Subject: Patrol robot for our pumping stations and substations

Hello,

We run unmanned pumping stations and substations, and a technician drives to each one to read gauges and throw a few switches. We want a wheeled robot with two arms and cameras on a head that does these rounds and works switches, levers and handles itself. We would take 40 a year.

The handles sit 700 to 1,800 mm above the floor, up to 500 mm ahead of the robot's front. Each arm must carry 5 kg at full reach, both at once, and hold it as long as the job takes. One hand must grip things 80 mm thick, the other 100 mm. Our own tools have the ISO 9409-1-40-4-M6 face, so the wrists need it too.

Doors are 900 mm wide and 2.1 m high. In the 1.5 m aisles the robot must face the panels and move along the row without turning away. There are 3° ramps. It should travel at 1 m/s. The raised floors allow 200 kg, unloaded.

It must run six hours on a charge at an average of 300 W. Our docks and rescue packs are 48 V. Pipes drip from above. People work in the same rooms, so it must halt for them, and if the power fails it must not drop its load or its own body.

We can pay about €90,000 a machine, and €20,000 once for patterns, moulds and other tooling. A small special-machinery shop with four fitters will build it. Its powder printer takes pieces up to 165 × 165 × 300 mm.

Could you send us a proposal?

Regards,
Head of Operations

## Design

**What 5 kg at full reach costs**

The arm's load case is a 5 kg weight, held level and stretched out. The longer hand puts the grip 825 mm from the shoulder's bending axis, so the load alone asks 5 × 9.81 × 0.825 = 40 N·m. With the arm's own weight I estimate 66 N·m there, 39 at the elbow and 21 at the wrist. The base has to stay upright under two such arms, and its wheels carry about 185 kg in all.

**Reaching 700 and 1,800 mm**

With a fixed shoulder at 1,250 mm and a level hand, the two main arm sections would have to span √(294² + 550²) = 624 mm. A lift lets them be 466 mm, and every joint gets smaller. The shoulders therefore ride from 875 to 1,625 mm, 750 mm of travel. At both ends of the height range the shorter hand still reaches √(466² − 175²) + 343 − 137 = 638 mm ahead of the nose.

A telescopic mast would be lower when down, but a fixed one of 1,850 mm already passes the doors, with one stage less. It is an aluminium channel with two profile rails and a 20 × 10 ball screw. Torso, arms and load hang about 500 N on the screw. The servo gives 1.27 × 2 × 2π/0.01 = 1,600 N before losses, rated at 1,400. A brake on the motor alone would let the torso fall if the belt broke. A second one therefore sits on the screw itself: 2 N·m against 500 × 0.01/2π = 0.8.

**Moving along a row of panels**

Two driven wheels and castors are cheaper, but they must turn away, drive and turn back at every panel. Four steered wheels simply go sideways. The steering axes of an axle are 330 mm apart, so two 300 mm tyres lying across still clear each other by 30, and by 10 at the worst steering angles. The tyre stands 61 mm beside its steering axis, so turning a loaded front wheel on the spot asks about 0.7 × 630 N × 0.061 m = 27 N·m even if it is locked, and each steering unit gives 30, or 70 at its peak. Driving up 3° at 0.8 m/s² asks (0.8 + 0.51) × 185 × 0.15/4 = 9 N·m a wheel, of 20.

Each wheel hangs on two parallel links with a short, stiff spring, so all four stay on the floor while the mast leans little.

**Weight low, limits by pose**

Chassis plate and cheeks are 9.53 mm steel and the 17.5 kg battery hangs beneath them; the mast's channel, the torso's plates and the covers above are aluminium or plastic. A ramp of 3° and a halt at 0.8 m/s² together ask 7.7°. I estimate that a wheel lifts at 13.6° with the lift down and the arms folded, and at 7.7° with an arm stretched. Full speed is therefore allowed only in the first pose, and 0.05 m/s in the second. Both arms stretched one way, with 5 kg each, are still to be worked out.

**One joint design in three sizes**

Seven axes an arm let the elbow swing aside while the hand stays on a handle; six would not. That makes 14 joints. Building motor and reducer straight into each link would mean no test before the arm is together, and a spoilt bearing seat would scrap a casting. I make each joint a cartridge, tested on the bench and slid into its link.

| Joints | Load, N·m | Rated / peak | Brake |
|---|---|---|---|
| A1, A2 | 66 | 64 / 120 | 88 |
| A3, A4 | 39 | 38 / 70 | 66 |
| A5 to A7 | 21 | 14 / 36 | 32 |

The loads are slightly over the ratings, and at the wrist well over. The next reducer size would make every link thicker and load the joints behind it. Instead, a joint that stands still closes its brake and drops its current. The brake gives 2 faces × 0.3 × 60 N × 15.3 mm = 0.55 N·m, or 88 after 160 to 1. It is meant to slip below the reducer's peak, to protect the teeth. At A3 and A4 a friction of 0.32 already reaches that 70, so their springs must be set to the friction measured.

The crossed roller bearing at the arm's root sees about 80 N·m: 2 × 80/0.048 + 140 N of weight = 3.5 kN, against 9 kN static.

Housings and flanges are turned from 7075 and drilled in jigs; shafts are turned from 303 stainless.

**Hollow links at 80 a year**

Both arms use the same six links. They are hollow, with curved necks that no cutter can reach inside, and die-casting tools would swallow the tooling money. Sand casting in A356-T6 needs a pattern and one core each. Both ends are then machined, so the casting carries stock in its seats. I estimate 76 MPa in the upper arm's ear, against a yield of 165. Fatigue at its cable slot has yet to be calculated. Eleven radial M3 screws hold a seam, six at the wrist, under a stretched silicone band.

**Two hands, one drive**

Both grippers use the same 500 N self-locking actuator and yoke. The slim right hand opens 91 mm and presses with at least 500 × 18/(2 × 46) = 98 N a pad. The left has 62 mm links, opens 112 mm and gives about 75 N. At a friction of 0.5 that still holds 75 N, against the load's 49. Wet, at 0.3, flat pads would hold only 45. The pads, which both hands share, are therefore 4 mm NBR sheet with a V groove ground along the finger, 14 mm wide and 2.5 deep. A round handle of 5 to 40 mm that points at the hand lies in both grooves, and would have to climb their 19.7° flanks: even at 0.3 that takes 2 × 75 × tan(19.7° + 16.7°), about 110 N. A hook on the right hand and a peg on the left are there for toggles and flaps.

**Covers without moulds**

There are more than thirty cover shapes. Moulds for them would cost many times the tooling allowance, so they are sintered from PA12, and their seams lie where each piece fits the printer. The fenders, about 200 × 210 × 210 mm, do not fit and are printed from ASA filament. Plain covers are bent sheet.

Where a seam of the torso's shells looks up, one edge laps under the other with foam between. The torso's two webs need open slots in the mast; brushes close these.

**Wires through the joints**

Cables outside the arm would snag on handles. Four loose cores run through a 6.5 mm tube in every joint. Their 21 mm plugs cannot pass it, so each cartridge is threaded first and gets its plugs afterwards. Only the wrist camera's cable loops round outside. An energy chain feeds the torso.

**Energy and stopping**

Six hours at 300 W is 1,800 Wh; a 48 V, 50 Ah pack holds 2,400. Six sonars watch 1.5 m at full speed, where halting takes 1.2²/(2 × 0.8) + 0.15 × 1.2 = 1.08 m.

**Assembly and service**

The fitters build cartridges and mast on the bench. The mast goes onto the chassis, then wheel modules, electrics, covers, torso and head; the arms are joined last, from shoulder to wrist. The battery drops out below on its tray. The mast cover lifts off past the torso, because its slots are open at the foot.

**Check against the brief**

- Heights and reach: met, 638 mm ahead at 700 and at 1,800 mm.
- 5 kg an arm: holding is met at every joint. Moving is met only with a limit: the wrist may move a level load for about a quarter of the time, and the stretched shoulder and elbow are 2 and 1 N·m over their ratings. Is that enough for your rounds? The hands hold the load by friction, which is to be tested. If wet pads reach only 0.3, the left holds 2 × 75 × 0.3 = 45 N of the 49 on a flat handle or one that lies across the pads' grooves, which is a miss; a round one in the grooves is held with about 110 while the hand is level. With the hand pointing down it can slide out along them, at 45/cos 19.7° = 48 N, which is a miss too. Both need the drive to close at its 700 N peak, for 45 × 700/500 = 63 N, once links and pins are calculated for it.
- Grip: met, 91 and 112 mm between the pads.
- Gauges: a zoom and a thermal camera sit on the head; their reading distance is to be worked out.
- Tool face: bolt circle, recess and dowel match at the wrist's flange, once the force sensor and gripper are off. The dowel is bonded in, 5 mm proud: have your tools a hole for it? The recess goes through the flange's whole 10 mm, since a floor at 4 mm would hold a tool with a longer spigot off the face. Is any of your spigots longer than 10 mm?
- Doors: met. Width is about 815 mm with each arm folded in the upright plane ahead of its shoulder and the wrist at its worst turn; height is 1,850 with the lift down, 1,916 with it up.
- Aisle: met, the base is 972 mm long, and the whole 487 + 348 + 210 + 98 = 1,143 with upper arms hanging, forearms level and hands upright. Sideways travel needs the lift down and the arms folded, and is the least stable move: a wheel lifts at an estimated 6.8°. It is therefore held to 0.3 m/s, and to 0.5 m/s² on 2°, which asks 4.9°.
- 1 m/s and ramps: 1.2 m/s by the drives, lift down; stability to be tested.
- 200 kg: 175 estimated, to be weighed.
- Six hours: met on capacity with a new pack, with a quarter in reserve; its ageing must be allowed for.
- 48 V: met in voltage; contacts and plugs must be matched to yours. Which are they?
- Drips: to be tested. The mast's slots are the weak spot, and it must not be hosed.
- People: not met yet, and to be tested. The sonar field is off while it creeps up to a panel at 0.05 m/s, and it guards the way the robot drives, not the space its arms swing through. Safety scanners on the base must stop arms and lift before anyone is in reach; their fields are to be worked out. Full-width safety edges at both ends, laid clear of the sonars and the charging contacts, must stop the creep.
- Power failure: met at rest, by the brakes on arms and lift and by the self-locking grippers. In motion to be tested: a loaded shoulder going down at its full 120°/s would run on by an estimated 60° before its brake stops it, an elbow at 150°/s by 40° and a wrist at 180°/s by 50°. With a load the controller therefore lowers all three at 15°/s at the most, or 0.26 rad/s. In the 0.05 s until the shoulder's brake grips, 66 N·m on an estimated 6 kg·m² bring that to 0.81 rad/s. The brake has 88 − 66 = 22 N·m to spare and needs 6 × 0.81²/(2 × 22) = 0.09 rad more. In all the shoulder runs on by about 7°, or 100 mm at the hand. The same sum, with an estimated 2.3 and 0.8 kg·m², gives the elbow 5° and the wrist 8°, or 50 mm each at the hand. Added up that is about 200 mm. Is that too far for you? Then the brakes must close sooner. The wheels hold 4 × 12/0.15 = 320 N, against 95 on the ramp.
- Price and tooling: not costed, and the hours of four fitters for 40 a year not counted; both must be before release. Sand patterns, printed covers, three joint sizes and the shared gripper drive serve them.

**Next**

The model that follows lacks the scanners and the full-width edges. Besides the points left open above, three things hold up its release.

1. Lay out scanner fields and edges.
2. Time the stops of the loaded shoulder, elbow and wrist.
3. Try the grooved pads wet, with 5 kg, the hand level and pointing down.

design.py (build123d, millimetres) builds the pieces and their assembly, and ends with product, the parts list, where each made piece names the folder of its shop programs. Part 1 of 6:

FILE: design.py
"""Wheeled dual-arm patrol robot: four steered wheels, a lift mast, two seven-axis arms with grippers, and a twin-pod head."""
import math
from bisect import bisect
from collections import defaultdict
from contextlib import contextmanager
from functools import cache
from itertools import accumulate, combinations
from typing import NamedTuple

from build123d import *


# ---------------------------------------------------------------- main sizes
AXLE_Y = 290  # front and rear axle from the middle
CORNER_X = 150  # wheel modules from the middle
STEER_OUT, WHEEL_OUT = 15, 76  # steering axis and tyre's middle, outward in their module
TYRE_D, TYRE_W = 300, 84
MAST_FRONT, MAST_BACK, MAST_HALF, MAST_TOP = -160, -29.4, 138.5, 1843.9
SLOT_X = 57  # the two slots in the mast's face
SHOULDER_X, SHOULDER_Y, SHOULDER_Z = 197, -348, 1575  # seam of axis 1
ARM_LENGTHS = (112, 147, 109, 127, 83, 121)  # from each arm axis to the next
ARM_SIZES = (20, 20, 17, 17, 14, 14, 14)  # strain wave frame of each arm axis
ARM_POSE = {"right": (-7, 67, 3, 105, -91, -91, -81), "left": (14, 41, 2, 111, -83, 98, -87)}
GRIP_POSE = {"right": 13, "left": 30}  # the finger levers, up from level
NECK_Y, TILT_Y, TILT_Z = -358, -30, 1783  # the pan axis; the tilt axis, ahead of it
SKIN_WALL, SEAM = 3, 0.6  # printed covers, and the gap between two of them

X, Y, Z = Vector(1, 0, 0), Vector(0, 1, 0), Vector(0, 0, 1)
UP = (Align.CENTER, Align.CENTER, Align.MIN)
BOTH = (-1, 1)
EDGE = 0.3  # lead-in on turned edges

# ---------------------------------------------------------------- holes; every machine screw goes in with medium-strength thread locker
PITCH = {2: 0.4, 2.5: 0.45, 3: 0.5, 4: 0.7, 5: 0.8, 6: 1, 8: 1.25, 10: 1.5}
CLEARANCE = {2: 2.4, 2.5: 2.9, 2.9: 3.4, 3: 3.4, 4: 4.5, 4.2: 4.8, 5: 5.5, 6: 6.6, 8: 9, 10: 11}
SUNK_HEAD = {2.5: 5.6, 3: 6.72, 4: 8.96, 5: 11.2}  # ISO 10642
CAP_HEAD = {2: 3.8, 2.5: 4.5, 3: 5.5, 4: 7, 5: 8.5, 6: 10, 8: 13, 10: 16}  # ISO 4762
PILOT = {2.9: 2.2, 4.2: 3.2}  # for thread-forming screws in printed bosses


class Drilling(NamedTuple):
    """One hole. Its place has z pointing out of the work."""
    place: Location
    d: float
    depth: float
    kind: str = "plain"  # plain, tap or ream
    through: bool = True
    sink: float = 0  # countersink, across
    recess: tuple = ()  # counterbore: across, deep
    fine: float = 0  # the pitch of a fine thread


def spots(points, way=Z):
    """Places at these points, facing one way."""
    return [Plane(p, z_dir=way).location for p in points]


def grid(xs, ys, zs, way=Z):
    return spots([(x, y, z) for x in xs for y in ys for z in zs], way)


def bolt_circle(d, count, z, start=0, way=Z):
    turns = [math.radians(start + 360 * k / count) for k in range(count)]
    return spots([(d / 2 * math.cos(t), d / 2 * math.sin(t), z) for t in turns], way)


def radial(d, count, z, start=0):
    """Places round a cylinder, facing outward."""
    return [Rot(0, 0, start + 360 * k / count) * Pos(d / 2, 0, z) * Rot(0, 90, 0) for k in range(count)]


def deeper(places, by):
    return [p * Pos(0, 0, -by) for p in places]


def within(frame, places):
    return [frame * p for p in places]


def plain(places, d, depth, through=True):
    return [Drilling(p, d, depth, "plain", through) for p in places]


def reamed(places, d, depth, through=True):
    """Each has a lead-in at its mouth."""
    return [Drilling(p, d, depth, "ream", through, round(d + 2 * EDGE, 1)) for p in places]


def tapped(places, m, depth, through=False, fine=0):
    return [Drilling(p, m, depth, "tap", through, fine=fine) for p in places]


def clear(places, m, depth, sunk=False, recess=0):
    """Clearance holes for screws of size m: plain, countersunk, or counterbored so deep."""
    return [Drilling(p, CLEARANCE[m], depth, "plain", True, SUNK_HEAD[m] if sunk else 0, (CAP_HEAD[m] + 0.5 + 0.5 * (m > 3), recess) if recess else ()) for p in places]


def piloted(places, d, depth):
    return plain(places, PILOT[d], depth)


def tap_drill(hole):
    """Diameter and full depth of the drill that goes before the tap."""
    return round(hole.d - (hole.fine or PITCH[hole.d]) + 0.001, 2 if hole.d < 3 else 1), hole.depth + 2 * PITCH[hole.d]


def hole_shape(hole):
    r, above = hole.d / 2, 1.2 if hole.sink > hole.d + 1 else 0.6
    side = [(r, above)]
    if hole.sink:
        side = [(hole.sink / 2 + above, above), (r, r - hole.sink / 2)]
    if hole.recess:
        side = [(hole.recess[0] / 2, above), (hole.recess[0] / 2, -hole.recess[1]), (r, -hole.recess[1])]
    if hole.through:
        side += [(r, -hole.depth - 0.05), (0, -hole.depth - 0.05)]
    elif hole.kind == "tap":
        core, deep = tap_drill(hole)
        side += [(r, -hole.depth), (core / 2, -hole.depth), (core / 2, -deep), (0, -deep - 0.3 * core)]
    else:
        side += [(r, -hole.depth), (0, -hole.depth - 0.6 * r)]
    return Solid.revolve(Face(Wire.make_polygon([(0, 0, above), *((a, 0, b) for a, b in side)])), 360, Axis.Z).moved(hole.place)


DRILLED = {}  # each drilled piece: its shape before drilling, and its holes


def drill(piece, *sets):
    """The last feature of a piece: all its holes."""
    blank, holes = piece.part, [hole for group in sets for hole in group]
    add([hole_shape(hole) for hole in holes], mode=Mode.SUBTRACT)
    DRILLED[piece.part] = (blank, holes)


# ---------------------------------------------------------------- sketches and plain features
def outline(points, plane=Plane.XY, radius=0):
    """A polygon on a plane, its corners rounded by radius or by a point's own third number."""
    with BuildSketch(plane) as sketch:
        corners = [p[:2] for p in points]
        turn = sum(a[0] * b[1] - b[0] * a[1] for a, b in zip(corners, corners[1:] + corners[:1]))
        Polygon(*(corners if turn > 0 else corners[::-1]), align=None)
        for p in points:
            if r := (p[2] if len(p) > 2 else radius):
                fillet(sketch.vertices().sort_by_distance((*p[:2], 0))[0], r)
    return sketch.sketch


def mirrored(half):
    """A whole outline from its right half."""
    return [*half, *((-p[0], *p[1:]) for p in half[::-1])]


def prism(points, axis, start, end, radius=0, mode=Mode.ADD):
    """An outline drawn along an axis. Its points are (y, z) along X, (x, z) along Y, (x, y) along Z."""
    plane = {"X": Plane.YZ.offset(start), "Y": Plane.XZ.offset(-start), "Z": Plane.XY.offset(start)}[axis]
    extrude(outline(points, plane, radius), end - start, dir={"X": X, "Y": Y, "Z": Z}[axis], mode=mode)


def corners(a0, a1, b0, b1):
    return [(a0, b0), (a1, b0), (a1, b1), (a0, b1)]


def block(x, y, z, mode=Mode.ADD):
    """A box between two values on each axis."""
    with Locations((sum(x) / 2, sum(y) / 2, sum(z) / 2)):
        Box(abs(x[1] - x[0]), abs(y[1] - y[0]), abs(z[1] - z[0]), mode=mode)


def posts(places, d, length, mode=Mode.ADD):
    """Cylinders that run from each place into the work."""
    with Locations(*deeper(places, length)):
        Cylinder(d / 2, length, align=UP, mode=mode)


def lathe(profile, edge=EDGE, mode=Mode.ADD):
    """Revolves a half section of (diameter, z) about Z, and breaks its square outside corners."""
    points = [Vector(d / 2, z) for d, z in profile]
    turn = sum(a.cross(b).Z for a, b in zip(points, points[1:] + points[:1]))
    broken = []
    for before, p, after in zip(points[-1:] + points[:-1], points, points[1:] + points[:1]):
        a, b = before - p, after - p
        if edge and p.X and abs(a.dot(b)) < 1e-9 and b.cross(a).Z * turn > 0 and min(a.length, b.length) > 2.2 * edge:
            broken += [p + a.normalized() * edge, p + b.normalized() * edge]
        else:
            broken.append(p)
    revolve(outline([(p.X, p.Y) for p in broken], Plane.XZ), Axis.Z, mode=mode)


def ring(inner, outer, z0, z1):
    """The half section of a plain ring."""
    return [(inner, z0), (outer, z0), (outer, z1), (inner, z1)]


# ---------------------------------------------------------------- sculpted and faceted bodies
def section(x, y0, y1, z0, z1, above, below, mid):
    """The outline across X at x: y0 to y1 wide at height mid, z0 to z1 high. above, below: 2 an ellipse, 3 full, 6 nearly square."""
    y, half, edges = (y0 + y1) / 2, (y1 - y0) / 2, []
    for high, power in ((z1 - mid, above), (z0 - mid, below)):
        turns = [k * math.pi / 200 for k in range(201)]
        fine = [(y + half * math.copysign(abs(math.cos(t)) ** (2 / power), math.cos(t)), mid + high * (math.sin(t) ** (2 / power) if 0 < k < 200 else 0)) for k, t in enumerate(turns)]
        run = [0, *accumulate(math.dist(a, b) for a, b in zip(fine, fine[1:]))]
        marks = [(bisect(run, s := run[-1] * k / 12) - 1, s) for k in range(1, 12)]
        points = [fine[0], *([a + (b - a) * (s - run[i]) / (run[i + 1] - run[i]) for a, b in zip(fine[i], fine[i + 1])] for i, s in marks), fine[-1]]
        ways = [Vector(0, 0, way * high).normalized() * (run[-1] / 12) for way in (1, -1)]
        edges.append(Edge.make_spline([Vector(x, *p) for p in points], ways, parameters=list(range(13)), scale=False))
    return Wire(edges)


def even(rows, count):
    """Rows at even steps, on curves that pass through the given ones and never overshoot them."""
    steps = [math.hypot(b[0] - a[0], max(abs(v - u) for u, v in zip(a[1:5], b[1:5]))) for a, b in zip(rows, rows[1:])]
    rates = [[(v - u) / h for u, v in zip(a, b)] for a, b, h in zip(rows, rows[1:], steps)]
    slopes = [rates[0], *([2 * p * q / (p + q) if p * q > 0 else 0 for p, q in zip(a, b)] for a, b in zip(rates, rates[1:])), rates[-1]]
    out = []
    for i in range(count):
        s, k = i * sum(steps) / (count - 1), 0
        while k < len(steps) - 1 and s > steps[k]:
            s, k = s - steps[k], k + 1
        t, h = s / steps[k], steps[k]
        out.append([(1 + 2 * t) * (1 - t) ** 2 * a + t * (1 - t) ** 2 * h * p + t * t * (3 - 2 * t) * b + t * t * (t - 1) * h * q for a, b, p, q in zip(rows[k], rows[k + 1], slopes[k], slopes[k + 1])])
    return out


def sculpted(rows, at, count=20):
    """A smooth solid along the plane's X, through rows as for section()."""
    return Solid.make_loft([at * section(*row) for row in even(rows, count)])


def faceted(points, wall=0):
    """The flat-faced body that these corners span; with wall, the room inside it."""
    faces = {}
    for a, b, c in combinations(points, 3):
        u, v = ([q - p for p, q in zip(a, end)] for end in (b, c))
        normal = [u[k - 2] * v[k - 1] - u[k - 1] * v[k - 2] for k in range(3)]
        if (length := math.hypot(*normal)) > 1:
            heights = [sum(n * (q - p) for n, p, q in zip(normal, a, corner)) / length for corner in points]
            for way in BOTH:
                out = tuple(way * n / length for n in normal)
                if max(way * h for h in heights) < 1e-6 and (key := tuple(round(n, 5) + 0 for n in out)) not in faces:
                    faces[key] = Plane(Vector(a) - Vector(out) * wall, z_dir=out)
    solid = Solid.make_box(1200, 1200, 1200, Plane(Vector(points[0]) - Vector(600, 600, 600)))
    for plane in faces.values():
        solid = solid.split(plane, Keep.BOTTOM)
    return solid


def level(z, points):
    return [(x, y, z) for x, y in points]


def both_sides(points):
    return [(side * x, y, z) for x, y, z in points for side in BOTH]


# ================================================================ standard parts
THIN_NUT = 4


@cache
def make_cap_screw(m, length):
    """ISO 4762."""
    with BuildPart() as screw:
        lathe([(0, -length), (m, -length), (m, 0), (CAP_HEAD[m], 0), (CAP_HEAD[m], m), (0, m)], 0)
        extrude(hexagon(0.8 * m, m), -0.55 * m, mode=Mode.SUBTRACT)
    return screw.part


@cache
def make_sunk_screw(m, length):
    """ISO 10642."""
    with BuildPart() as screw:
        lathe([(0, -length), (m, -length), (m, (m - SUNK_HEAD[m]) / 2), (SUNK_HEAD[m], 0), (0, 0)], 0)
        extrude(hexagon(0.62 * m, 0), -0.35 * m, mode=Mode.SUBTRACT)
    return screw.part


@cache
def make_button_screw(m, length):
    """ISO 7380."""
    with BuildPart() as screw:
        lathe([(0, -length), (m, -length), (m, 0), (1.9 * m, 0), (1.9 * m, 0.1 * m), (1.5 * m, 0.36 * m), (0.8 * m, 0.55 * m), (0, 0.55 * m)], 0)
        extrude(hexagon(0.62 * m, 0.55 * m), -0.33 * m, mode=Mode.SUBTRACT)
    return screw.part


@cache
def make_tapping_screw(d, length):
    """Pan head, for plastics."""
    with BuildPart() as screw:
        lathe([(0, -length), (d, -length), (d, 0), (1.9 * d, 0), (1.9 * d, 0.45 * d), (1.2 * d, 0.75 * d), (0, 0.75 * d)], 0)
        extrude(hexagon(0.6 * d, 0.75 * d), -0.4 * d, mode=Mode.SUBTRACT)
    return screw.part


def hexagon(across, z):
    with BuildSketch(Plane.XY.offset(z)) as sketch:
        RegularPolygon(across / 2, 6, major_radius=False)
    return sketch.sketch


@cache
def make_dowel(d, length):
    """ISO 2338 or ISO 8734."""
    with BuildPart() as pin:
        lathe(ring(0, d, 0, length))
    return pin.part


@cache
def make_headed_pin(d, length):
    with BuildPart() as pin:
        lathe([(0, -length), (d, -length), (d, 0), (2 * d, 0), (2 * d, 0.2 * d), (1.3 * d, 0.5 * d), (0, 0.5 * d)], 0.2)
    return pin.part


@cache
def make_shoulder_screw(size, length, head, thread, key):
    """z = 0 is the underside of its head. head and thread: across, long."""
    (across, high), (m, long), d = head, thread, size - 0.03
    with BuildPart() as screw:
        lathe([(0, -length - long), (m, -length - long), (m, -length), (d, -length), (d, 0), (across, 0), (across, high), (0, high)], min(EDGE, size / 25))
        extrude(hexagon(key, high), -0.9 * key, mode=Mode.SUBTRACT)
    return screw.part


@cache
def make_race(inner, outer, width):
    """One ring of a bearing, or a seal."""
    with BuildPart() as race:
        lathe(ring(inner, outer, 0, width))
    return race.part


@cache
def make_o_ring(bore, cord):
    with BuildPart() as o_ring:
        Torus((bore + cord) / 2, cord / 2)
    return o_ring.part


@cache
def make_thin_nut(d, across):
    with BuildPart() as nut:
        extrude(hexagon(across, 0), THIN_NUT)
        Hole(d / 2)
    return nut.part


@cache
def make_standoff(m, across, length, stud, thread=0):
    with BuildPart() as standoff:
        extrude(hexagon(across, 0), length)
        posts([Pos()], m, stud)
        drill(standoff, tapped([Pos(0, 0, length)], m, thread or 2.4 * m))
    return standoff.part


# ================================================================ arms
class Frame(NamedTuple):
    """One size of arm joint. Its z points out of the housing, from the seam at z = 0."""
    skin: int  # the link, across
    seam: int  # of a bending joint, from the arm's middle line
    barrel: int
    cap: int
    roller: tuple  # crossed roller bearing: bore, rollers' circle, width
    land: int  # the output flange's pilot in the inner ring
    case_screw: int  # long; through bearing, gear housing and circular spline
    spline: tuple  # circular spline: outside, bolt circle, width, screws
    teeth: float  # pitch circle
    cup: float  # flexspline, from its boss to the circular spline
    cup_circle: int
    cup_pin: int  # three dowels carry the torque out of the flexspline
    motor: tuple  # stator outside, stator bore, rotor bore, stack
    brake: int  # its spring's force
    ear_screws: tuple  # count, circle
    ratio: int
    rated: int  # the lesser of the reducer's permitted average torque and motor x ratio x 0.75
    peak: int  # the reducer's repeated peak
    rim: tuple  # under a seam ring: degrees from screw to screw, and the key's angle

    bore = property(lambda f: f.skin - 8)  # the cartridge, across
    pilot = property(lambda f: f.spline[1] - 6)  # of the output bearing, in the gear housing's bore
    roller_z = property(lambda f: ROLLER_TOP - f.roller[2])
    case_z = property(lambda f: f.motor_z - CASE_GRIP + f.case_screw)  # the outer ring's bolting face
    spline_z = property(lambda f: f.roller_z - f.cup)
    motor_z = property(lambda f: f.spline_z - f.spline[2])
    seat_z = property(lambda f: f.motor_z - 2)  # the cartridge stops here in its link
    stack_z = property(lambda f: f.motor_z - MOTOR_WALL - 0.5 - WINDING)
    rear_z = property(lambda f: f.stack_z - f.motor[3] - WINDING - 1.5)
    brake_z = property(lambda f: f.rear_z - REAR_PLATE)
    board_z = property(lambda f: f.brake_z - STANDOFF)
    relief_z = property(lambda f: f.board_z - BOARD - 2)  # the link is bored on past the board
    post_circle = property(lambda f: f.spline[0] - 5)


FRAMES = {
    20: Frame(82, 25, 84, 56, (18, 48, 11), 38, 45, (70, 62, 7.5, 12), 50.8, 21.5, 24, 4, (60, 43, 33, 12), 60, (8, 45), 160, 64, 120, (30, 0)),
    17: Frame(72, 23, 82, 48, (13, 41.5, 10), 31, 40, (60, 54, 6.5, 12), 43.2, 20, 19, 3, (50, 35, 26, 14), 60, (6, 37), 120, 38, 70, (30, 0)),
    14: Frame(62, 21, 73, 42, (9, 33, 8), 26, 35, (50, 44, 6, 6), 35.6, 17.5, 14, 2, (40, 25.5, 17, 10), 35, (6, 31), 100, 14, 36, (60, 15)),
}
LAND_Z, ROLLER_TOP, FLANGE_Z, CASE_GRIP = 3, 6, (6.5, 12.5), 5  # step in the inner ring, the bearing's front, output flange; the case screws in the motor housing
MOTOR_WALL, WINDING, REAR_PLATE, STANDOFF = 4, 3, 4.5, 8
LINK_GAP, LINK_WALL, LINK_FIT = 0.5, 4, 0.04
EAR_WEB, EAR_TOP, EAR_ROUND, END_ROUND = 17.5, 25, 11, 9
BAND_WIDTH, BAND_DEEP = 7.6, 0.8  # groove of a seam ring
REBATE_Z = -BAND_WIDTH - 0.1  # on the housing's side the ring lies against the seam
HOUSING_SCREW_Z, OUTPUT_SCREW_Z = -4.2, 9.5
LINK_PLANE = Plane((0, 0, 0), x_dir=Z, z_dir=Y)

# Necks of the links, in rows along the link: z, x from, x to, half width, fullness. The bending axis lies along x.
BARREL_NECKS = {  # from a rolling joint to the barrel of the next axis; each is cut off at its seam
    0: [(-20, -41, 41, 41, 2), (17, -41, 41, 41, 2), (31, -42, 39, 34.5, 2), (48, -47, 29, 27, 2.1), (63, -53, 17, 27, 2.3), (82, -57, 16, 32, 2.5), (112, -57, 16, 35, 2.5)],
    2: [(-20, -36, 36, 36, 2), (16, -36, 36, 36, 2), (28, -37, 31, 28, 2), (41, -42, 21, 21, 2.1), (58, -50, 15, 22, 2.3), (78, -57, 14, 28, 2.5), (109, -57, 14, 30, 2.5)],
    4: [(-20, -31, 31, 31, 2), (15, -31, 31, 31, 2), (26, -34, 28, 24, 2), (38, -41, 16, 22, 2.1), (52, -49, 11, 24, 2.4), (66, -50, 12, 25.5, 2.5), (83, -50, 12, 26, 2.5)],
}
EAR_NECKS = {  # from the ear on a bending joint to the tube of the next axis
    1: [(0, 27, 48, 35, 2.6), (28, 27, 48, 33, 2.6), (42, 26, 47, 28, 2.4), (49, 12, 45, 27, 2.2), (57, -12, 42, 28, 2), (65, -30, 39, 32, 2), (74, -36, 37, 36, 2), (90, -36, 36, 36, 2), (147, -36, 36, 36, 2)],
    3: [(0, 25, 46, 30, 2.6), (24, 25, 46, 29, 2.6), (37, 24, 45, 27, 2.4), (44, 11, 43, 27, 2.2), (52, -12, 39, 27, 2), (59.5, -27, 35, 30, 2), (67.5, -31, 33, 31, 2), (82, -31, 31, 31, 2), (127, -31, 31, 31, 2)],
    5: [(0, 23, 44, 25, 2.6), (20, 23, 44, 25, 2.6), (32, 22, 43, 24, 2.4), (39, 9, 41, 24, 2.2), (46, -13, 38, 25, 2), (52.5, -27, 35, 28.5, 2), (59, -31, 33, 31, 2), (76, -31, 31, 31, 2), (121, -31, 31, 31, 2)],
}


def neck(rows, count=20):
    return sculpted([(z, x0, x1, -half, half, n, n, 0) for z, x0, x1, half, n in rows], LINK_PLANE, count)


def bend_seat(k, z=0):
    """In link k, the place of the cartridge that its barrel holds or that its ear sits on."""
    return Pos(FRAMES[ARM_SIZES[k]].seam, 0, z) * Rot(0, 90, 0)


def domed(d, foot, shoulder, crown, radius=0):
    """A round body from its flat foot to a shallow dome."""
    with BuildPart() as body:
        with BuildSketch(Plane.XZ) as half:
            with BuildLine():
                Polyline((0, crown), (0, foot), (d / 2, foot), (d / 2, shoulder))
                TangentArc((0, crown), (d / 2, shoulder), tangent=(1, 0))
            make_face()
            if radius:
                fillet(half.vertices().sort_by_distance((d / 2, shoulder, 0))[0], radius)
        revolve(axis=Axis.Z)
    return body.part


@cache
def barrel_skin(k):
    f = FRAMES[ARM_SIZES[k]]
    with BuildPart() as skin:
        add(neck(BARREL_NECKS[k], 24))
        split(bisect_by=Plane.XY.offset(LINK_GAP))
        add(domed(f.skin, 0, 1.5 - f.barrel, -f.barrel - 1, END_ROUND).moved(bend_seat(k, ARM_LENGTHS[k])))
    return skin.part


@cache
def ear_skin(k):
    f = FRAMES[ARM_SIZES[k]]
    with BuildPart() as skin:
        add(neck(EAR_NECKS[k]))
        add(domed(f.skin, LINK_GAP, EAR_TOP - 1.5, EAR_TOP + 1, EAR_ROUND).moved(bend_seat(k) * Rot(0, 0, 90)))
    return skin.part


def arm_frames(side):
    """For each axis of an arm: where it lies on the link before it, and where its own link lies."""
    way = 1 if side == "left" else -1
    frame, out = Plane((way * SHOULDER_X, SHOULDER_Y, SHOULDER_Z), x_dir=Z * -way, z_dir=X * way).location, []
    for k, angle in enumerate(ARM_POSE[side]):
        link = frame * (Rot(angle, 0, 0) if k % 2 else Rot(0, 0, angle))
        out.append((frame, link))
        frame = link * Pos(0, 0, ARM_LENGTHS[k]) if k < 6 else None
    return out


# ---------------------------------------------------------------- joint cartridge
ROTOR_BEARING = (12, 21, 5)  # 6801, sealed (2RZ) and greased for life: they keep the reducer's grease from motor and brake
PRESS, SLIP, BOND = 0.02, 0.02, 0.03  # on the diameter; BOND is filled with retaining compound
SHAFT_BORE, SHAFT_FLAT, SHAFT_SHOULDER, BEARING_BOSS, BEARING_LIP = 9, 5.5, 14.5, 24.5, 18
ROTOR_SEAT = ROTOR_BEARING[1] + SLIP  # the front bearing is bonded against its lip; the rear one slides, and the brake's spring preloads both
TUBE_SEAT, TUBE_BORE, TUBE_HEAD, TUBE_PASS = 8, 6.5, (9, 2), 9  # head: across, deep in the output flange; its way through the flexspline
CUP_BOSS, CUP_CLAMP, CUP_SCREW, CUP_PIN, WELL_Z = 3.5, 4, 20, {4: 16, 3: 14, 2: 12}, 7.5
# A seam's screws carry its load: the peak torque and the stretched arm's bending put 500 N on one at the most, and it bears 1400 in the link's wall.
# One dowel clocks the seam. It is pressed into one part only, and slides into an open notch of the other.
RIM_SCREW, RIM_HEAD = (3, 8), (5.5, 6.3)  # ISO 14581: the head, and its countersink
RIM_KEY, KEY_NOTCH, EAR_PIN = (3, 8), 3.2, (4, 12)
CABLE_BUSH = (6, TUBE_SEAT, 4)  # bore, outside, long
BOARD, LEAD_HOLE, LEAD_CIRCLE, LEAD_BUSH, TUBE_SEAL = 1.6, 4, 44.4, 3.5, (ROTOR_BEARING[0], 3)
CABLE_SLOT, CABLE_EYE = 8, 16
# The motor's encoder is optical, so the output's ring is the only magnet near the board. The code disc has 625 lines and an index: 20 000 counts a turn, over 20 bits at the joint.
# The ring gives the joint's angle at power-up, within 0.2 degrees, and with it the rotor's turn, one of 2.25 degrees at the least; the first index makes it exact. Test pulses find the poles, with the brake closed.
OUTPUT_RING, ENCODER_T, ENCODER_GAP, RING_TRACK = (7.5, 17.5), 1.5, 2, 8.2  # bore and outside; thick; ahead of the board; its sensor from the axis
CODE_DISC, CODE_TRACK = (19, 26, 0.7), 11.23  # bore, outside, thick: it lies 1.75 over its reader; the radius of its lines
TUBE_BEARING = (TUBE_SEAT, 12, 3.5)  # MR128, in the brake hub beside the output's ring
HUB_BORE, HUB_SQUARE, HUB_FLANGE = 11, (14, 17), (27.5, 1.3)  # square: across flats and corners; flange: across, thick
HUB_Z = (REAR_PLATE - 1.5, -0.5, ENCODER_GAP + ENCODER_T - STANDOFF)  # from the pole face: the hub's front, the bearing's shoulder, the seats of disc and ring
# The brake is built into the rear plate, which is its magnet. Two faces at a mean radius of 15.3 and a friction of 0.3 give 0.55 N m with 60 N and 0.32 with 35 N:
# 88, 66 and 32 N m at the joints, over their loads of 66, 39 and 21 and under the reducers' peaks. Hot and at 42 V the coil has 235 ampere-turns, and 60 N across the gap ask 120.
COIL_GROOVE, LEAD_SPUR = (28, 38, 4), 2  # bore, outside, deep; the way of the coil's lead, deep
ARMATURE, BRAKE_DISC, BRAKE_COVER = (17.8, 1.5), (38, 1), (28.5, 1.52)  # bore and thick; outside and thick; bore and thick
BRAKE_D, BRAKE_GAP, BRAKE_CIRCLE, BRAKE_BOSS, BRAKE_NOTCH = 50, 0.15, 45, 4.8, 5.6  # the armature is ground to leave the gap with each lot of discs
BRAKE_STACK, BRAKE_SPRING = ARMATURE[1] + BRAKE_DISC[1] + BRAKE_GAP, (18, 20.6, REAR_PLATE - 1)
BOARD_EYE, BOARD_LEADS, BOARD_SOCKETS = 10, (12.3, -15.5), 18.2  # holes for the cores' bush and the motor's leads; the sockets from the middle, their mouths inward
LEAD_TURN, POST_TURN, BOSS_TURN = math.degrees(math.atan2(-BOARD_LEADS[1], BOARD_LEADS[0])), 30, 90
LOOM_PLUG = (21, 5.6, 14)  # a mated pair: wide, thick, long


def spline_holes(f, z):
    """They keep clear of the radial screws."""
    return bolt_circle(f.spline[1], f.spline[3], z, 15 * (f.spline[3] > 6))


def case_screws(f):
    return spline_holes(f, f.case_z)


def cup_screws(f):
    return bolt_circle(f.cup_circle, 6, WELL_Z)


def cup_pins(f, z):
    return bolt_circle(f.cup_circle, 3, z, 30)


def ear_screws(f):
    return bolt_circle(f.ear_screws[1], f.ear_screws[0], EAR_WEB, 180 / f.ear_screws[0])


def ear_pins(f, z, way=Z):
    return bolt_circle(f.ear_screws[1], 2, z, 360 / f.ear_screws[0], way)


def rim_places(f, d, z):
    """None lies toward a barrel's neck, where no drill gets in."""
    return [radial(d, 1, z, turn)[0] for turn in range(30, 360, f.rim[0])]


def rim_screws(f, z):
    """The radial screws under a seam ring."""
    return rim_places(f, f.skin - 2 * BAND_DEEP - 0.3, z)


def rim_key(f, d, z):
    return radial(d, 1, z, f.rim[1])


def rim_threads(f, z):
    """The cartridge's side of a seam."""
    return tapped(rim_places(f, f.bore, z), RIM_SCREW[0], 5.8)


class Notch(NamedTuple):
    """A round-ended slot that runs outward between two radii, open at its top."""
    turn: float
    start: float
    end: float
    wide: float
    top: float
    floor: float


def notch_shape(notch):
    with BuildPart() as cut:
        with BuildSketch(Plane.XY.offset(notch.floor)):
            with PolarLocations((notch.start + notch.end) / 2, 1, notch.turn):
                SlotCenterToCenter(notch.end - notch.start, notch.wide)
        extrude(amount=notch.top - notch.floor)
    return cut.part


def seat_notch(f):
    """In a link's rim, for the gear housing's key."""
    return Notch(f.rim[1], f.bore / 2 - 2, f.skin / 2, KEY_NOTCH, 0, HOUSING_SCREW_Z - 2)


def flange_notch(f):
    """In the output flange's rim, for the link's key."""
    return Notch(f.rim[1], f.bore / 2 - 5, f.bore / 2 + 2, KEY_NOTCH, FLANGE_Z[1], OUTPUT_SCREW_Z - 1.8)


def lead_notch(f):
    """In the smallest motor housing's rim: the motor's lead goes out through it, and round the brake."""
    return Notch(LEAD_TURN, f.motor[0] / 2 - 2, f.spline[0] / 2 + 3, 4.8, f.rear_z, f.rear_z + 4)


def board_posts(f, z, way=-Z):
    return bolt_circle(f.post_circle, 3, z, POST_TURN, way)


def brake_bosses(z):
    return bolt_circle(BRAKE_CIRCLE, 3, z, BOSS_TURN, -Z)


def lead_hole(z):
    return bolt_circle(LEAD_CIRCLE, 1, z, LEAD_TURN, -Z)


@cache
def make_seam_screw():
    (m, length), (head, sink) = RIM_SCREW, RIM_HEAD
    with BuildPart() as screw:
        lathe([(0, -length), (m, -length), (m, (m - sink) / 2), (head, (head - sink) / 2), (head, 0), (0, 0)], 0)
        extrude(hexagon(0.8 * m, 0), -0.35 * m, mode=Mode.SUBTRACT)
    return screw.part


@cache
def make_gear_housing(size):
    f = FRAMES[size]
    with BuildPart() as housing:
        lathe([(f.bore, 0), (f.bore, f.seat_z), (f.spline[0] + SLIP, f.seat_z), (f.spline[0] + SLIP, f.spline_z), (f.pilot + SLIP, f.spline_z), (f.pilot + SLIP, 0)])
        drill(housing, clear(spline_holes(f, 0), 3, -f.spline_z), rim_threads(f, HOUSING_SCREW_Z), reamed(rim_key(f, f.bore, HOUSING_SCREW_Z), RIM_KEY[0] - PRESS, 6, False))
    return housing.part


@cache
def make_output_outer_ring(size):
    """Its flange has the circular spline's bolt circle, and its seals are built in."""
    f = FRAMES[size]
    race = f.roller[1] + 0.1
    with BuildPart() as outer:
        lathe([(race, f.roller_z), (f.pilot, f.roller_z), (f.pilot, 0), (f.bore - 1, 0), (f.bore - 1, f.case_z), (race, f.case_z)])
        lathe(ring(race, f.pilot - 2, 0, ROLLER_TOP), 0)
        drill(outer, clear(case_screws(f), 3, f.case_z, sunk=True))
    return outer.part


@cache
def make_output_inner_ring(size):
    """The cup screws go through it: flange, ring and the flexspline's boss lie face to face, so all their 24 kN nip it."""
    f = FRAMES[size]
    bore, race, thick = f.roller[0], f.roller[1] - 0.1, LAND_Z - f.roller_z
    with BuildPart() as inner:
        lathe([(bore, f.roller_z), (race, f.roller_z), (race, ROLLER_TOP), (f.land + SLIP, ROLLER_TOP), (f.land + SLIP, LAND_Z), (bore, LAND_Z)])
        drill(inner, clear(deeper(cup_screws(f), WELL_Z - LAND_Z), 3, thick), reamed(cup_pins(f, LAND_Z), f.cup_pin + 2 * SLIP, thick))
    return inner.part


@cache
def make_output_flange(size):
    f = FRAMES[size]
    (under, top), well, head, shoulder = FLANGE_Z, f.cup_circle + 6.6, TUBE_HEAD[0] + 0.2, WELL_Z - TUBE_HEAD[1]
    with BuildPart() as flange:
        lathe([(well, top), (f.bore, top), (f.bore, under), (f.land, under), (f.land, LAND_Z), (TUBE_SEAT, LAND_Z), (TUBE_SEAT, shoulder), (head, shoulder), (head, WELL_Z), (well, WELL_Z)])
        add(notch_shape(flange_notch(f)), mode=Mode.SUBTRACT)
        drill(flange, clear(cup_screws(f), 3, WELL_Z - LAND_Z), reamed(cup_pins(f, WELL_Z), f.cup_pin - PRESS, WELL_Z - LAND_Z),
              tapped(deeper(ear_screws(f), EAR_WEB - top), 4, top - under, True), reamed(ear_pins(f, top), EAR_PIN[0] - PRESS, top - under), rim_threads(f, OUTPUT_SCREW_Z))
    return flange.part


@cache
def make_cup_clamp(size):
    f = FRAMES[size]
    top = f.roller_z - CUP_BOSS
    with BuildPart() as clamp:
        lathe(ring(TUBE_PASS, f.cup_circle + 6.5, top - CUP_CLAMP, top))
        drill(clamp, tapped(bolt_circle(f.cup_circle, 6, top), 3, CUP_CLAMP, True))
    return clamp.part


@cache
def make_cable_tube(size):
    """Its head stops it in the output flange; its far end runs in a bearing, and has a shoulder for the output's magnet ring."""
    (head, deep), shank, tip, seat = TUBE_HEAD, TUBE_SEAT - SLIP, OUTPUT_RING[0] - SLIP, FRAMES[size].brake_z + HUB_Z[2]
    with BuildPart() as tube:
        lathe([(TUBE_BORE, seat - ENCODER_T), (tip, seat - ENCODER_T), (tip, seat), (shank, seat), (shank, WELL_Z - deep), (head, WELL_Z - deep), (head, WELL_Z - 0.1),
               (TUBE_BORE + 1.2, WELL_Z - 0.1), (TUBE_BORE, WELL_Z - 1.2)], 0.15)
    return tube.part


@cache
def make_motor_housing(size):
    f = FRAMES[size]
    front, stator, room = f.motor_z, f.motor[0] + 0.05, f.motor[0] - 3
    with BuildPart() as housing:
        lathe([(BEARING_LIP, front + 2), (BEARING_BOSS, front + 2), (BEARING_BOSS, front), (f.spline[0], front), (f.spline[0], f.rear_z), (stator, f.rear_z), (stator, f.stack_z),
               (room, f.stack_z), (room, front - MOTOR_WALL), (ROTOR_SEAT, front - MOTOR_WALL), (ROTOR_SEAT, front + 1), (BEARING_LIP, front + 1)])
        if stator < LEAD_CIRCLE + LEAD_HOLE:
            add(notch_shape(lead_notch(f)), mode=Mode.SUBTRACT)
        drill(housing, tapped(spline_holes(f, front), 3, 5.8), tapped(board_posts(f, f.rear_z), 2.5, 6.5))
    return housing.part


@cache
def turned_rear_plate(size):
    f = FRAMES[size]
    z, back = f.rear_z, f.brake_z - BRAKE_STACK
    with BuildPart() as plate:
        lathe([(ROTOR_SEAT, back), (f.spline[0], back), (f.spline[0], z), (f.motor[0], z), (f.motor[0], z + 1), (BEARING_BOSS, z + 1), (BEARING_BOSS, z + 4), (ROTOR_SEAT, z + 4)])
    return plate.part


def lead_spur(f):
    return Notch(LEAD_TURN, sum(COIL_GROOVE[:2]) / 4, LEAD_CIRCLE / 2, KEY_NOTCH, f.brake_z, f.brake_z + LEAD_SPUR)


@cache
def make_rear_plate(size):
    """Bearing plate and brake magnet in one. Three bosses on its pole face guide the armature and carry the cover."""
    f, (bore, outside, deep) = FRAMES[size], COIL_GROOVE
    tops = brake_bosses(f.brake_z - BRAKE_STACK)
    with BuildPart() as plate:
        add(turned_rear_plate(size))
        split(bisect_by=Plane.XY.offset(f.brake_z))
        posts(tops, BRAKE_BOSS, BRAKE_STACK)
        lathe(ring(bore, outside, f.brake_z, f.brake_z + deep), 0, Mode.SUBTRACT)
        add(notch_shape(lead_spur(f)), mode=Mode.SUBTRACT)
        drill(plate, clear(board_posts(f, f.brake_z), 2.5, REAR_PLATE), plain([p * Rot(180, 0, 0) for p in lead_hole(f.rear_z + 1)], LEAD_HOLE, REAR_PLATE + 1), tapped(tops, 2.5, 5))
    return plate.part


def brake_ring(bore, thick, slot):
    """A flat ring behind z = 0, slotted at the three bosses and notched for the board's posts and the leads."""
    slots = [(turn + 120 * k, wide) for turn, wide in ((BOSS_TURN, slot), (POST_TURN, BRAKE_NOTCH)) for k in range(3)]
    with BuildPart() as plate:
        lathe(ring(bore, BRAKE_D, -thick, 0), 0)
        add([notch_shape(Notch(turn, LEAD_CIRCLE / 2, BRAKE_D, wide, 0, -thick)) for turn, wide in [*slots, (LEAD_TURN, BRAKE_NOTCH)]], mode=Mode.SUBTRACT)
    return plate.part


@cache
def make_brake_armature(thick=ARMATURE[1]):
    return brake_ring(ARMATURE[0], thick, BRAKE_BOSS + 0.2)


@cache
def make_brake_cover():
    return brake_ring(*BRAKE_COVER, 2.7)


@cache
def make_brake_disc():
    half = HUB_SQUARE[0] / 2 + 0.08
    with BuildPart() as disc:
        Cylinder(BRAKE_DISC[0] / 2, BRAKE_DISC[1], align=UP)
        prism(corners(-half, half, -half, half), "Z", 0, BRAKE_DISC[1], 2, Mode.SUBTRACT)
    return disc.part


@cache
def turned_brake_hub():
    (front, shoulder, seat), (flange, thick), bearing, track = HUB_Z, HUB_FLANGE, TUBE_BEARING[1] + SLIP, CODE_DISC[1] + BOND
    with BuildPart() as hub:
        lathe([(HUB_BORE, front), (HUB_SQUARE[1], front), (HUB_SQUARE[1], seat + thick), (flange, seat + thick), (flange, seat - 0.8), (track, seat - 0.8), (track, seat), (bearing, seat),
               (bearing, shoulder), (HUB_BORE, shoulder)], 0.2)
    return hub.part


@cache
def make_brake_hub():
    """Its square drives the disc; it carries the motor's code disc and the cable tube's bearing. z = 0 is the pole face."""
    flat = HUB_SQUARE[0] / 2
    with BuildPart() as hub:
        add(turned_brake_hub())
        with PolarLocations(0, 4):
            block((flat, 2 * flat), (-flat, flat), (HUB_Z[2] + HUB_FLANGE[1], HUB_Z[0]), Mode.SUBTRACT)
    return hub.part


@cache
def make_rotor_shaft(size):
    f = FRAMES[size]
    journal, end, seat, stack_end = ROTOR_BEARING[0] + PRESS / 2, ROTOR_BEARING[0] - BOND, f.motor[2] - BOND, f.stack_z - f.motor[3]
    hub, shoulder, tail = HUB_BORE + PRESS, f.brake_z + HUB_Z[0], f.brake_z + HUB_Z[1] + 0.2  # the hub's press fit carries 3 N m
    with BuildPart() as shaft:
        lathe([(SHAFT_BORE, f.spline_z + 1.5), (end, f.spline_z + 1.5), (end, f.motor_z + 1), (journal, f.motor_z + 0.5), (journal, f.motor_z - MOTOR_WALL),
               (SHAFT_SHOULDER, f.motor_z - MOTOR_WALL), (SHAFT_SHOULDER, f.stack_z + 1.5),
               (f.motor[2] + 2, f.stack_z + 1.5), (f.motor[2] + 2, f.stack_z), (seat, f.stack_z), (seat, stack_end), (SHAFT_SHOULDER, stack_end), (SHAFT_SHOULDER, f.rear_z + 4),
               (journal, f.rear_z + 4), (journal, shoulder), (hub, shoulder), (hub, tail), (SHAFT_BORE, tail)], 0.2)
        block((-4, 4), (SHAFT_FLAT, 7), (f.motor_z + 1, f.spline_z + 2), Mode.SUBTRACT)  # drives the wave generator
    return shaft.part


@cache
def make_circular_spline(size):
    f = FRAMES[size]
    with BuildPart() as spline:
        lathe(ring(f.teeth + 0.1, f.spline[0], f.motor_z, f.spline_z))
        drill(spline, plain(spline_holes(f, f.spline_z), 3.5, f.spline[2]))
    return spline.part


@cache
def make_flexspline(size):
    f = FRAMES[size]
    boss, out, floor = f.land - 2, f.teeth - 0.2, f.roller_z - CUP_BOSS
    with BuildPart() as cup:
        lathe([(TUBE_PASS, f.roller_z), (boss, f.roller_z), (boss, floor + 0.6), (out - 2, floor + 0.6), (out, floor - 0.4), (out, f.motor_z + 0.5), (out - 1.2, f.motor_z + 0.5),
               (out - 1.2, floor - 0.7), (out - 2.6, floor), (TUBE_PASS, floor)], 0)
        drill(cup, plain(bolt_circle(f.cup_circle, 6, f.roller_z), 3.5, CUP_BOSS), plain(cup_pins(f, f.roller_z), f.cup_pin, CUP_BOSS))
    return cup.part


@cache
def make_wave_generator(size):
    f = FRAMES[size]
    rim, z, hub = f.teeth - 1.6, f.motor_z, f.spline_z + 2 + TUBE_SEAL[1]  # the hub stands over the shaft's end, and holds the tube's seal
    with BuildPart() as plug:
        lathe([(ROTOR_BEARING[0], hub), (17, hub), (17, f.spline_z), (rim, f.spline_z), (rim, z + 0.5), (BEARING_BOSS + 2, z + 0.5), (BEARING_BOSS + 2, z + 2.5),
               (SHAFT_SHOULDER, z + 2.5), (SHAFT_SHOULDER, z + 1), (ROTOR_BEARING[0], z + 1)], 0)
        block((-3, 3), (SHAFT_FLAT + BOND, 6.5), (z + 1, f.spline_z + 1.5))
    return plug.part


@cache
def make_stator(size):
    f = FRAMES[size]
    out, inner, top, low = f.motor[0], f.motor[1], f.stack_z, f.stack_z - f.motor[3]
    with BuildPart() as stator:
        lathe([(inner, top), (inner + 1, top), (inner + 1, top + WINDING), (out - 4.5, top + WINDING), (out - 4.5, top), (out, top), (out, low), (out - 4.5, low),
               (out - 4.5, low - WINDING), (inner + 1, low - WINDING), (inner + 1, low), (inner, low)])
    return stator.part


@cache
def make_eye_bush():
    """It stands still in the board's eye, and leads the cores from the turning tube into their bend. z = 0 is the board's face."""
    mouth = ENCODER_GAP - 0.8
    with BuildPart() as bush:
        with BuildSketch(Plane.XZ):
            with BuildLine():
                Polyline((CABLE_BUSH[0] / 2, mouth), (BOARD_EYE / 2 - BOND / 2, mouth), (BOARD_EYE / 2 - BOND / 2, -BOARD), (BOARD_EYE / 2 - 0.6, -BOARD))
                TangentArc((CABLE_BUSH[0] / 2, mouth), (BOARD_EYE / 2 - 0.6, -BOARD), tangent=(0, -1))
            make_face()
        revolve(axis=Axis.Z)
    return bush.part


@cache
def make_loom_plug():
    """Both halves, latched; the cores run along z."""
    wide, thick, long = (size / 2 for size in LOOM_PLUG)
    with BuildPart() as pair:
        for end, less in ((-long, 0), (long, 0.4)):
            prism(corners(less - wide, wide - less, less - thick, thick - less), "Z", 0, end, 1)
    return pair.part


@cache
def make_joint_board(size):
    """Drive board: z = 0 faces the code disc and the magnet ring."""
    f = FRAMES[size]
    with BuildPart() as board:
        Cylinder((f.bore - 3) / 2, BOARD, align=UP)
        drill(board, plain([Pos(0, 0, BOARD)], BOARD_EYE, BOARD), plain(bolt_circle(f.post_circle, 3, BOARD, -30), 2.7, BOARD), plain([Pos(*BOARD_LEADS, BOARD)], LEAD_HOLE, BOARD))
    return board.part


@cache
def make_seam_ring(size):
    """As it sits in its groove, stretched by 4%."""
    f = FRAMES[size]
    with BuildPart() as band:
        lathe(ring(f.skin - 2 * BAND_DEEP, f.skin + 0.4, 0.1 - BAND_WIDTH / 2, BAND_WIDTH / 2 - 0.1))
    return band.part


CAP_SEAT, CAP_LEDGE, CAP_CORD, CAP_GLAND = EAR_TOP - 3, 1.75, 1.5, (1.2, 2)  # an O-ring, squeezed by 20%, holds and seals the cap; its gland: deep, wide


@cache
def make_ear_cap(size):
    f = FRAMES[size]
    spigot, rim = f.cap - 2 * CAP_GLAND[0], f.cap - 0.2
    with BuildPart() as cap:
        lathe([(0, CAP_SEAT), (spigot, CAP_SEAT), (spigot, CAP_SEAT + CAP_GLAND[1]), (rim, CAP_SEAT + CAP_GLAND[1]), (rim, EAR_TOP), (f.cap - 10, EAR_TOP + 1.4), (0, EAR_TOP + 1.4)], 0.2)
    return cap.part


# ---------------------------------------------------------------- links: sand castings, machined at both ends
# They are A356-T6, heat treated at the foundry before they are machined; the grade is listed without its temper
CAST_STOCK, PRINT_LENGTH, LEAD_IN, SEAT_STEP = 2, 25, 0.5, 0.8


def inside(rows):
    """The rows of a neck's room."""
    out = []
    for k, (z, x0, x1, half, n) in enumerate(rows):
        a, b = rows[max(k - 1, 0)], rows[min(k + 1, len(rows) - 1)]
        walls = [min(round(LINK_WALL * math.hypot(1, (b[i] - a[i]) / (b[0] - a[0])), 1), 15) for i in (1, 2, 3)]
        out.append((z, x0 + walls[0], x1 - walls[1] - 0.5, half - walls[2] - 0.35 * abs(walls[0] - walls[1]), n))
    return out


def cored_seat(f, depth, end_round=0):
    """Half section of the room that a core leaves for a cartridge, with stock in the seat."""
    stock, free = f.bore / 2 - CAST_STOCK, f.bore / 2 - 0.4
    return [(0, PRINT_LENGTH), (stock, PRINT_LENGTH), (stock, f.seat_z - 2), (free, f.seat_z - 5), (free, -depth, end_round), (0, -depth)]

@cache
def link_room(k):
    """The sand core of link k, with its prints."""
    f, length = FRAMES[ARM_SIZES[k]], ARM_LENGTHS[k]
    if k % 2:
        held = FRAMES[ARM_SIZES[k + 1]]
        mouth, r = f.bore / 2, held.bore / 2 - CAST_STOCK
        rows = [(mouth - 7, f.seam + 7, f.seam + 15, 10, 2.4), (mouth + 1, f.seam + 7, f.seam + 17.5, 15, 2.4), *inside(EAR_NECKS[k])[3:-1], (length + held.seat_z - 7, -r - 1.6, r + 1.6, r + 1.6, 2),
                (length + held.seat_z - 2, -r, r, r, 2), (length + held.seat_z + 6, -r, r, r, 2), (length + PRINT_LENGTH, -r, r, r, 2)]
        pocket, place = [(0, -PRINT_LENGTH), (mouth - CAST_STOCK, -PRINT_LENGTH), (mouth - CAST_STOCK, FLANGE_Z[1] - CAST_STOCK, 2), (0, FLANGE_Z[1] - CAST_STOCK)], bend_seat(k)
    else:
        r = f.bore / 2 - CAST_STOCK - 0.5
        rows = [(-PRINT_LENGTH, -r, r, r, 2), (0, -r, r, r, 2), (FLANGE_Z[1] + 3, -r, r, r, 2), *inside(BARREL_NECKS[k])[2:]]
        pocket, place = cored_seat(f, f.barrel - LINK_WALL - 0.5, 4), bend_seat(k, length)
    with BuildPart() as round_room:
        revolve(outline(pocket, Plane.XZ), Axis.Z)
    with BuildPart() as room:
        add(sculpted([(z, x0, x1, -half, half, n, n, 0) for z, x0, x1, half, n in rows], LINK_PLANE, 26))
        add(round_room.part.moved(place))
    return room.part


def turned_at(place, profile):
    """A round cut, about the z of a place."""
    with BuildPart() as cut:
        lathe(profile, 0)
    return cut.part.moved(place)


def cartridge_seat(f, place):
    """Bore, shoulder, relief, ring rebate and notch where a link holds a cartridge. The relief clears the board by 0.7, wherever the core has lain."""
    seat, relief = f.bore + LINK_FIT, f.bore - 2 * SEAT_STEP
    return [turned_at(place, [(0, 1), (seat + 2 * LEAD_IN + 2, 1), (seat, -LEAD_IN), (seat, f.seat_z), (relief, f.seat_z), (relief, f.relief_z), (0, f.relief_z)]),
            turned_at(place, ring(f.skin - 2 * BAND_DEEP, f.skin + 6, REBATE_Z, 1)), notch_shape(seat_notch(f)).moved(place)]


def flange_seat(f, place):
    """The bore that slides over a cartridge's output flange."""
    seat = f.bore + LINK_FIT
    return turned_at(place, [(0, LINK_GAP - 1), (seat + 2 * LEAD_IN + 2, LINK_GAP - 1), (seat, LINK_GAP + LEAD_IN), (seat, FLANGE_Z[1]), (0, FLANGE_Z[1])])


def rim_holes(f, z, place=Pos()):
    """The link's side of a seam. Over an output flange it holds the key."""
    key = reamed(within(place, rim_key(f, f.skin - 2 * BAND_DEEP, z)), RIM_KEY[0] - PRESS, LINK_WALL)
    return [Drilling(p, CLEARANCE[RIM_SCREW[0]], LINK_WALL, sink=RIM_HEAD[1]) for p in within(place, rim_screws(f, z))] + key * (z > 0)


def barrel_link(k):
    f = FRAMES[ARM_SIZES[k]]
    seat = bend_seat(k, ARM_LENGTHS[k])
    with BuildPart() as link:
        add(barrel_skin(k))
        add(link_room(k), mode=Mode.SUBTRACT)
        add([*cartridge_seat(f, seat), flange_seat(f, Pos())], mode=Mode.SUBTRACT)
        lathe(ring(f.skin - 2 * BAND_DEEP, f.skin + 6, OUTPUT_SCREW_Z - BAND_WIDTH / 2, OUTPUT_SCREW_Z + BAND_WIDTH / 2), 0, Mode.SUBTRACT)
        drill(link, rim_holes(f, OUTPUT_SCREW_Z), rim_holes(f, HOUSING_SCREW_Z, seat))
    return link.part


def ear_link(k):
    f, held = FRAMES[ARM_SIZES[k]], FRAMES[ARM_SIZES[k + 1]]
    ear, seat = bend_seat(k), Pos(0, 0, ARM_LENGTHS[k])
    with BuildPart() as slot:  # takes the harness from the joint's middle into the neck
        extrude(outline(corners(CABLE_SLOT / 2 - f.bore / 2 - 3.5, 0, -CABLE_SLOT / 2, CABLE_SLOT / 2), Plane.XY.offset(FLANGE_Z[1] - 3), CABLE_SLOT / 2 - 0.5), EAR_WEB + 4 - FLANGE_Z[1])
    with BuildPart() as link:
        add(ear_skin(k))
        add(link_room(k), mode=Mode.SUBTRACT)
        add([*cartridge_seat(held, seat), flange_seat(f, ear)], mode=Mode.SUBTRACT)
        add(turned_at(ear, [(0, 1), (CABLE_EYE, 1), (CABLE_EYE, EAR_WEB), (f.cap - 2 * CAP_LEDGE, EAR_WEB), (f.cap - 2 * CAP_LEDGE, CAP_SEAT), (f.cap, CAP_SEAT), (f.cap, EAR_TOP + 2), (0, EAR_TOP + 2)]), mode=Mode.SUBTRACT)
        add(slot.part.moved(ear), mode=Mode.SUBTRACT)
        drill(link, clear(within(ear, ear_screws(f)), 4, EAR_WEB - FLANGE_Z[1]), reamed(within(ear, ear_pins(f, FLANGE_Z[1], -Z)), EAR_PIN[0] + SLIP, EAR_WEB - FLANGE_Z[1]), rim_holes(held, HOUSING_SCREW_Z, seat))
    return link.part


@cache
def make_shoulder_link():
    return barrel_link(0)


@cache
def make_upper_arm():
    return ear_link(1)


@cache
def make_elbow_link():
    return barrel_link(2)


@cache
def make_forearm():
    return ear_link(3)


@cache
def make_wrist_link():
    return barrel_link(4)


@cache
def make_hand_link():
    return ear_link(5)


WEB_T = 9.53
WEB_IN, WEB_OUT = SLOT_X - WEB_T / 2, SLOT_X + WEB_T / 2
ROOT_Z = WEB_OUT - SHOULDER_X  # the arm root's face on the web
ROOT_FLANGE, ROOT_SPIGOT = (110, 8), (70, 3)
ROOT_SCREWS = bolt_circle(97, 6, ROOT_Z + ROOT_FLANGE[1])


@cache
def make_arm_root():
    f = FRAMES[20]
    groove, relief, collar = f.skin - 2 * BAND_DEEP, f.bore - 2 * SEAT_STEP - EDGE, ROOT_Z + ROOT_FLANGE[1]
    with BuildPart() as root:
        lathe([(f.bore + LINK_FIT, 0), (groove, 0), (groove, REBATE_Z), (f.skin, REBATE_Z), (f.skin, collar), (ROOT_FLANGE[0], collar), (ROOT_FLANGE[0], ROOT_Z), (ROOT_SPIGOT[0] - 0.03, ROOT_Z),
               (ROOT_SPIGOT[0] - 0.03, ROOT_Z - ROOT_SPIGOT[1]), (62, ROOT_Z - ROOT_SPIGOT[1]), (62, collar), (relief, collar + 8), (relief, f.seat_z), (f.bore + LINK_FIT, f.seat_z)])
        add(notch_shape(seat_notch(f)), mode=Mode.SUBTRACT)
        drill(root, rim_holes(f, HOUSING_SCREW_Z), clear(ROOT_SCREWS, 6, ROOT_FLANGE[1]))
    return root.part


# ---------------------------------------------------------------- wrist: z from the seam of axis 7, the camera toward -y
TOOL_Z, SENSOR_Z, GRIPPER_Z = 34, 68, 76  # tops of the tool flange, the force sensor and the adapter
TOOL_HOLES = bolt_circle(40, 4, TOOL_Z, 45)  # ISO 9409-1-40-4-M6, with its 25 H7 recess and 6 dowel
TOOL_DOWEL = bolt_circle(40, 1, TOOL_Z)
ADAPTER_SCREWS = grid((-9, 9), (-23, 23), [GRIPPER_Z])
GRIPPER_SCREWS = grid((-21.5, 21.5), (-8.5, 8.5), [SENSOR_Z], -Z)
HOOD_SCREWS = grid((-18, 18), [-40], [GRIPPER_Z])
WRIST_SOCKET = radial(FRAMES[14].skin, 1, 18.5, 90)
# A hood is drawn in its own frame: from the middle of its rim's inner edge. The left one is tilted toward the fingers.
ON_HOOD = {side: Pos(0, -35, z) * Rot(-tilt, 0, 0) for side, z, tilt in (("right", 18, 0), ("left", 21, 22))}
HOOD_LINE, HOOD_HIGH, HOOD_TAPER, HOOD_ROUND = [(52, -58, 20), (52, -25, 22), (29, 0, 10)], 38, 12, 7
HOOD_WALL, HOOD_LID, HOOD_BACK, HOOD_NECK = 2, 2, -32.5, (24, -46)  # its back, beside the force sensor; its neck under the adapter's tab: half width, front
SMALL_CAMERA, WRIST_CAMERA_Y = (60, 17, 11), -36
WRIST_CAMERA_Z = HOOD_HIGH - HOOD_WALL - SMALL_CAMERA[2] - 0.3
LID_SCREWS, WRIST_CAMERA_SCREWS = grid((-38, 38), [-34], [-HOOD_LID], -Z), grid((-22.5, 22.5), [WRIST_CAMERA_Y], [-HOOD_LID], -Z)
CAMERA_RECESS = HOOD_LID + WRIST_CAMERA_Z - 5
HOOD_EYE = spots([(41, -9, 9)], X + Y)  # for the camera's cable
SIDE_BLOCK_X, SIDE_BLOCK_HALF, SIDE_BLOCK_Z, PEG_LEAN = (-52, -29.3), 10, (8, 42), 25  # the block beside the left gripper, from that gripper's foot
SIDE_BLOCK_SCREWS = grid((-47, -36), [0], [SENSOR_Z], -Z)


@cache
def make_tool_flange():
    f = FRAMES[14]
    groove, low, high = f.skin - 2 * BAND_DEEP, OUTPUT_SCREW_Z - BAND_WIDTH / 2, OUTPUT_SCREW_Z + BAND_WIDTH / 2
    with BuildPart() as flange:
        lathe([(f.bore + LINK_FIT, LINK_GAP), (f.skin, LINK_GAP), (f.skin, low), (groove, low), (groove, high), (f.skin, high), (f.skin, TOOL_Z), (25, TOOL_Z),
               (25, 24), (50, 24), (50, FLANGE_Z[1]), (f.bore + LINK_FIT, FLANGE_Z[1])])
        drill(flange, rim_holes(f, OUTPUT_SCREW_Z), tapped(TOOL_HOLES, 6, TOOL_Z - 24, True), reamed(TOOL_DOWEL, 6, TOOL_Z - 24), plain(WRIST_SOCKET, 8, 6.5))
    return flange.part


@cache
def make_force_sensor():
    with BuildPart() as sensor:
        lathe([(12, TOOL_Z - 3), (24.98, TOOL_Z - 3), (24.98, TOOL_Z), (62, TOOL_Z), (62, TOOL_Z + 3), (60.4, TOOL_Z + 3), (60.4, TOOL_Z + 3 + BAND_WIDTH), (62, TOOL_Z + 3 + BAND_WIDTH), (62, SENSOR_Z), (12, SENSOR_Z)])
        posts(lamp := radial(63.6, 1, TOOL_Z + 18, 150), 11, 2)  # its button, in a ring of light
        posts(lamp, 7, 0.5, Mode.SUBTRACT)
        drill(sensor, clear(deeper(TOOL_HOLES, TOOL_Z - SENSOR_Z), 6, SENSOR_Z - TOOL_Z, recess=SENSOR_Z - TOOL_Z - 7), tapped(deeper(ADAPTER_SCREWS, GRIPPER_Z - SENSOR_Z), 4, 9),
              plain(bolt_circle(40, 1, TOOL_Z, 0, -Z), 6.02, 6, False))
    return sensor.part


@cache
def make_wrist_plug():
    """An angled M8 plug on its socket; z = 0 is the wall."""
    with BuildPart() as plug:
        lathe([(0, -6), (7.9, -6), (7.9, 0.2), (10, 0.2), (10, 19), (0, 19)])
        posts(spots([(-22, 0, 14)], -X), 8, 22)
    return plug.part


def gripper_adapter(seated):
    """It has a tab for the camera hood, and on the left a raised seat for the side block."""
    thick, (half, front), seat = GRIPPER_Z - SENSOR_Z, HOOD_NECK, GRIPPER_Z + SIDE_BLOCK_Z[0] * seated
    with BuildPart() as adapter:
        with BuildSketch(Plane.XY.offset(SENSOR_Z)) as plan:
            Circle(31)
            with Locations((0, front / 2)):
                RectangleRounded(2 * half, -front, 6)
            if seated:
                with Locations((SIDE_BLOCK_X[0] / 2, 0)):
                    RectangleRounded(-SIDE_BLOCK_X[0], 2 * SIDE_BLOCK_HALF, 2)
            fillet([v for v in plan.vertices() if abs(math.hypot(v.X, v.Y) - 31) < 0.01 and abs(v.Y) > 1], 6)
        extrude(amount=seat - SENSOR_Z)
        block((SIDE_BLOCK_X[1], 40), (-50, 50), (GRIPPER_Z, seat + 1), Mode.SUBTRACT)
        drill(adapter, clear(ADAPTER_SCREWS, 4, thick, recess=5), clear(GRIPPER_SCREWS, 3, thick, recess=4), clear(HOOD_SCREWS, 2.9, thick), plain([Pos(0, 0, GRIPPER_Z)], 10, thick),
              clear(SIDE_BLOCK_SCREWS * seated, 3, seat - SENSOR_Z, recess=4))
    return adapter.part


@cache
def make_right_adapter():
    return gripper_adapter(False)


@cache
def make_left_adapter():
    return gripper_adapter(True)


def hood_outline(z, wall=0):
    less = wall + z * math.tan(math.radians(HOOD_TAPER))
    (x, front, nose), (_, side, hip), (root, back, heel) = HOOD_LINE
    return outline(mirrored([(x - less, front + less, nose - less), (x - less, side - 0.4 * less, hip - less), (root - 1.4 * less + wall, back - wall, heel - wall)]), Plane.XY.offset(z))
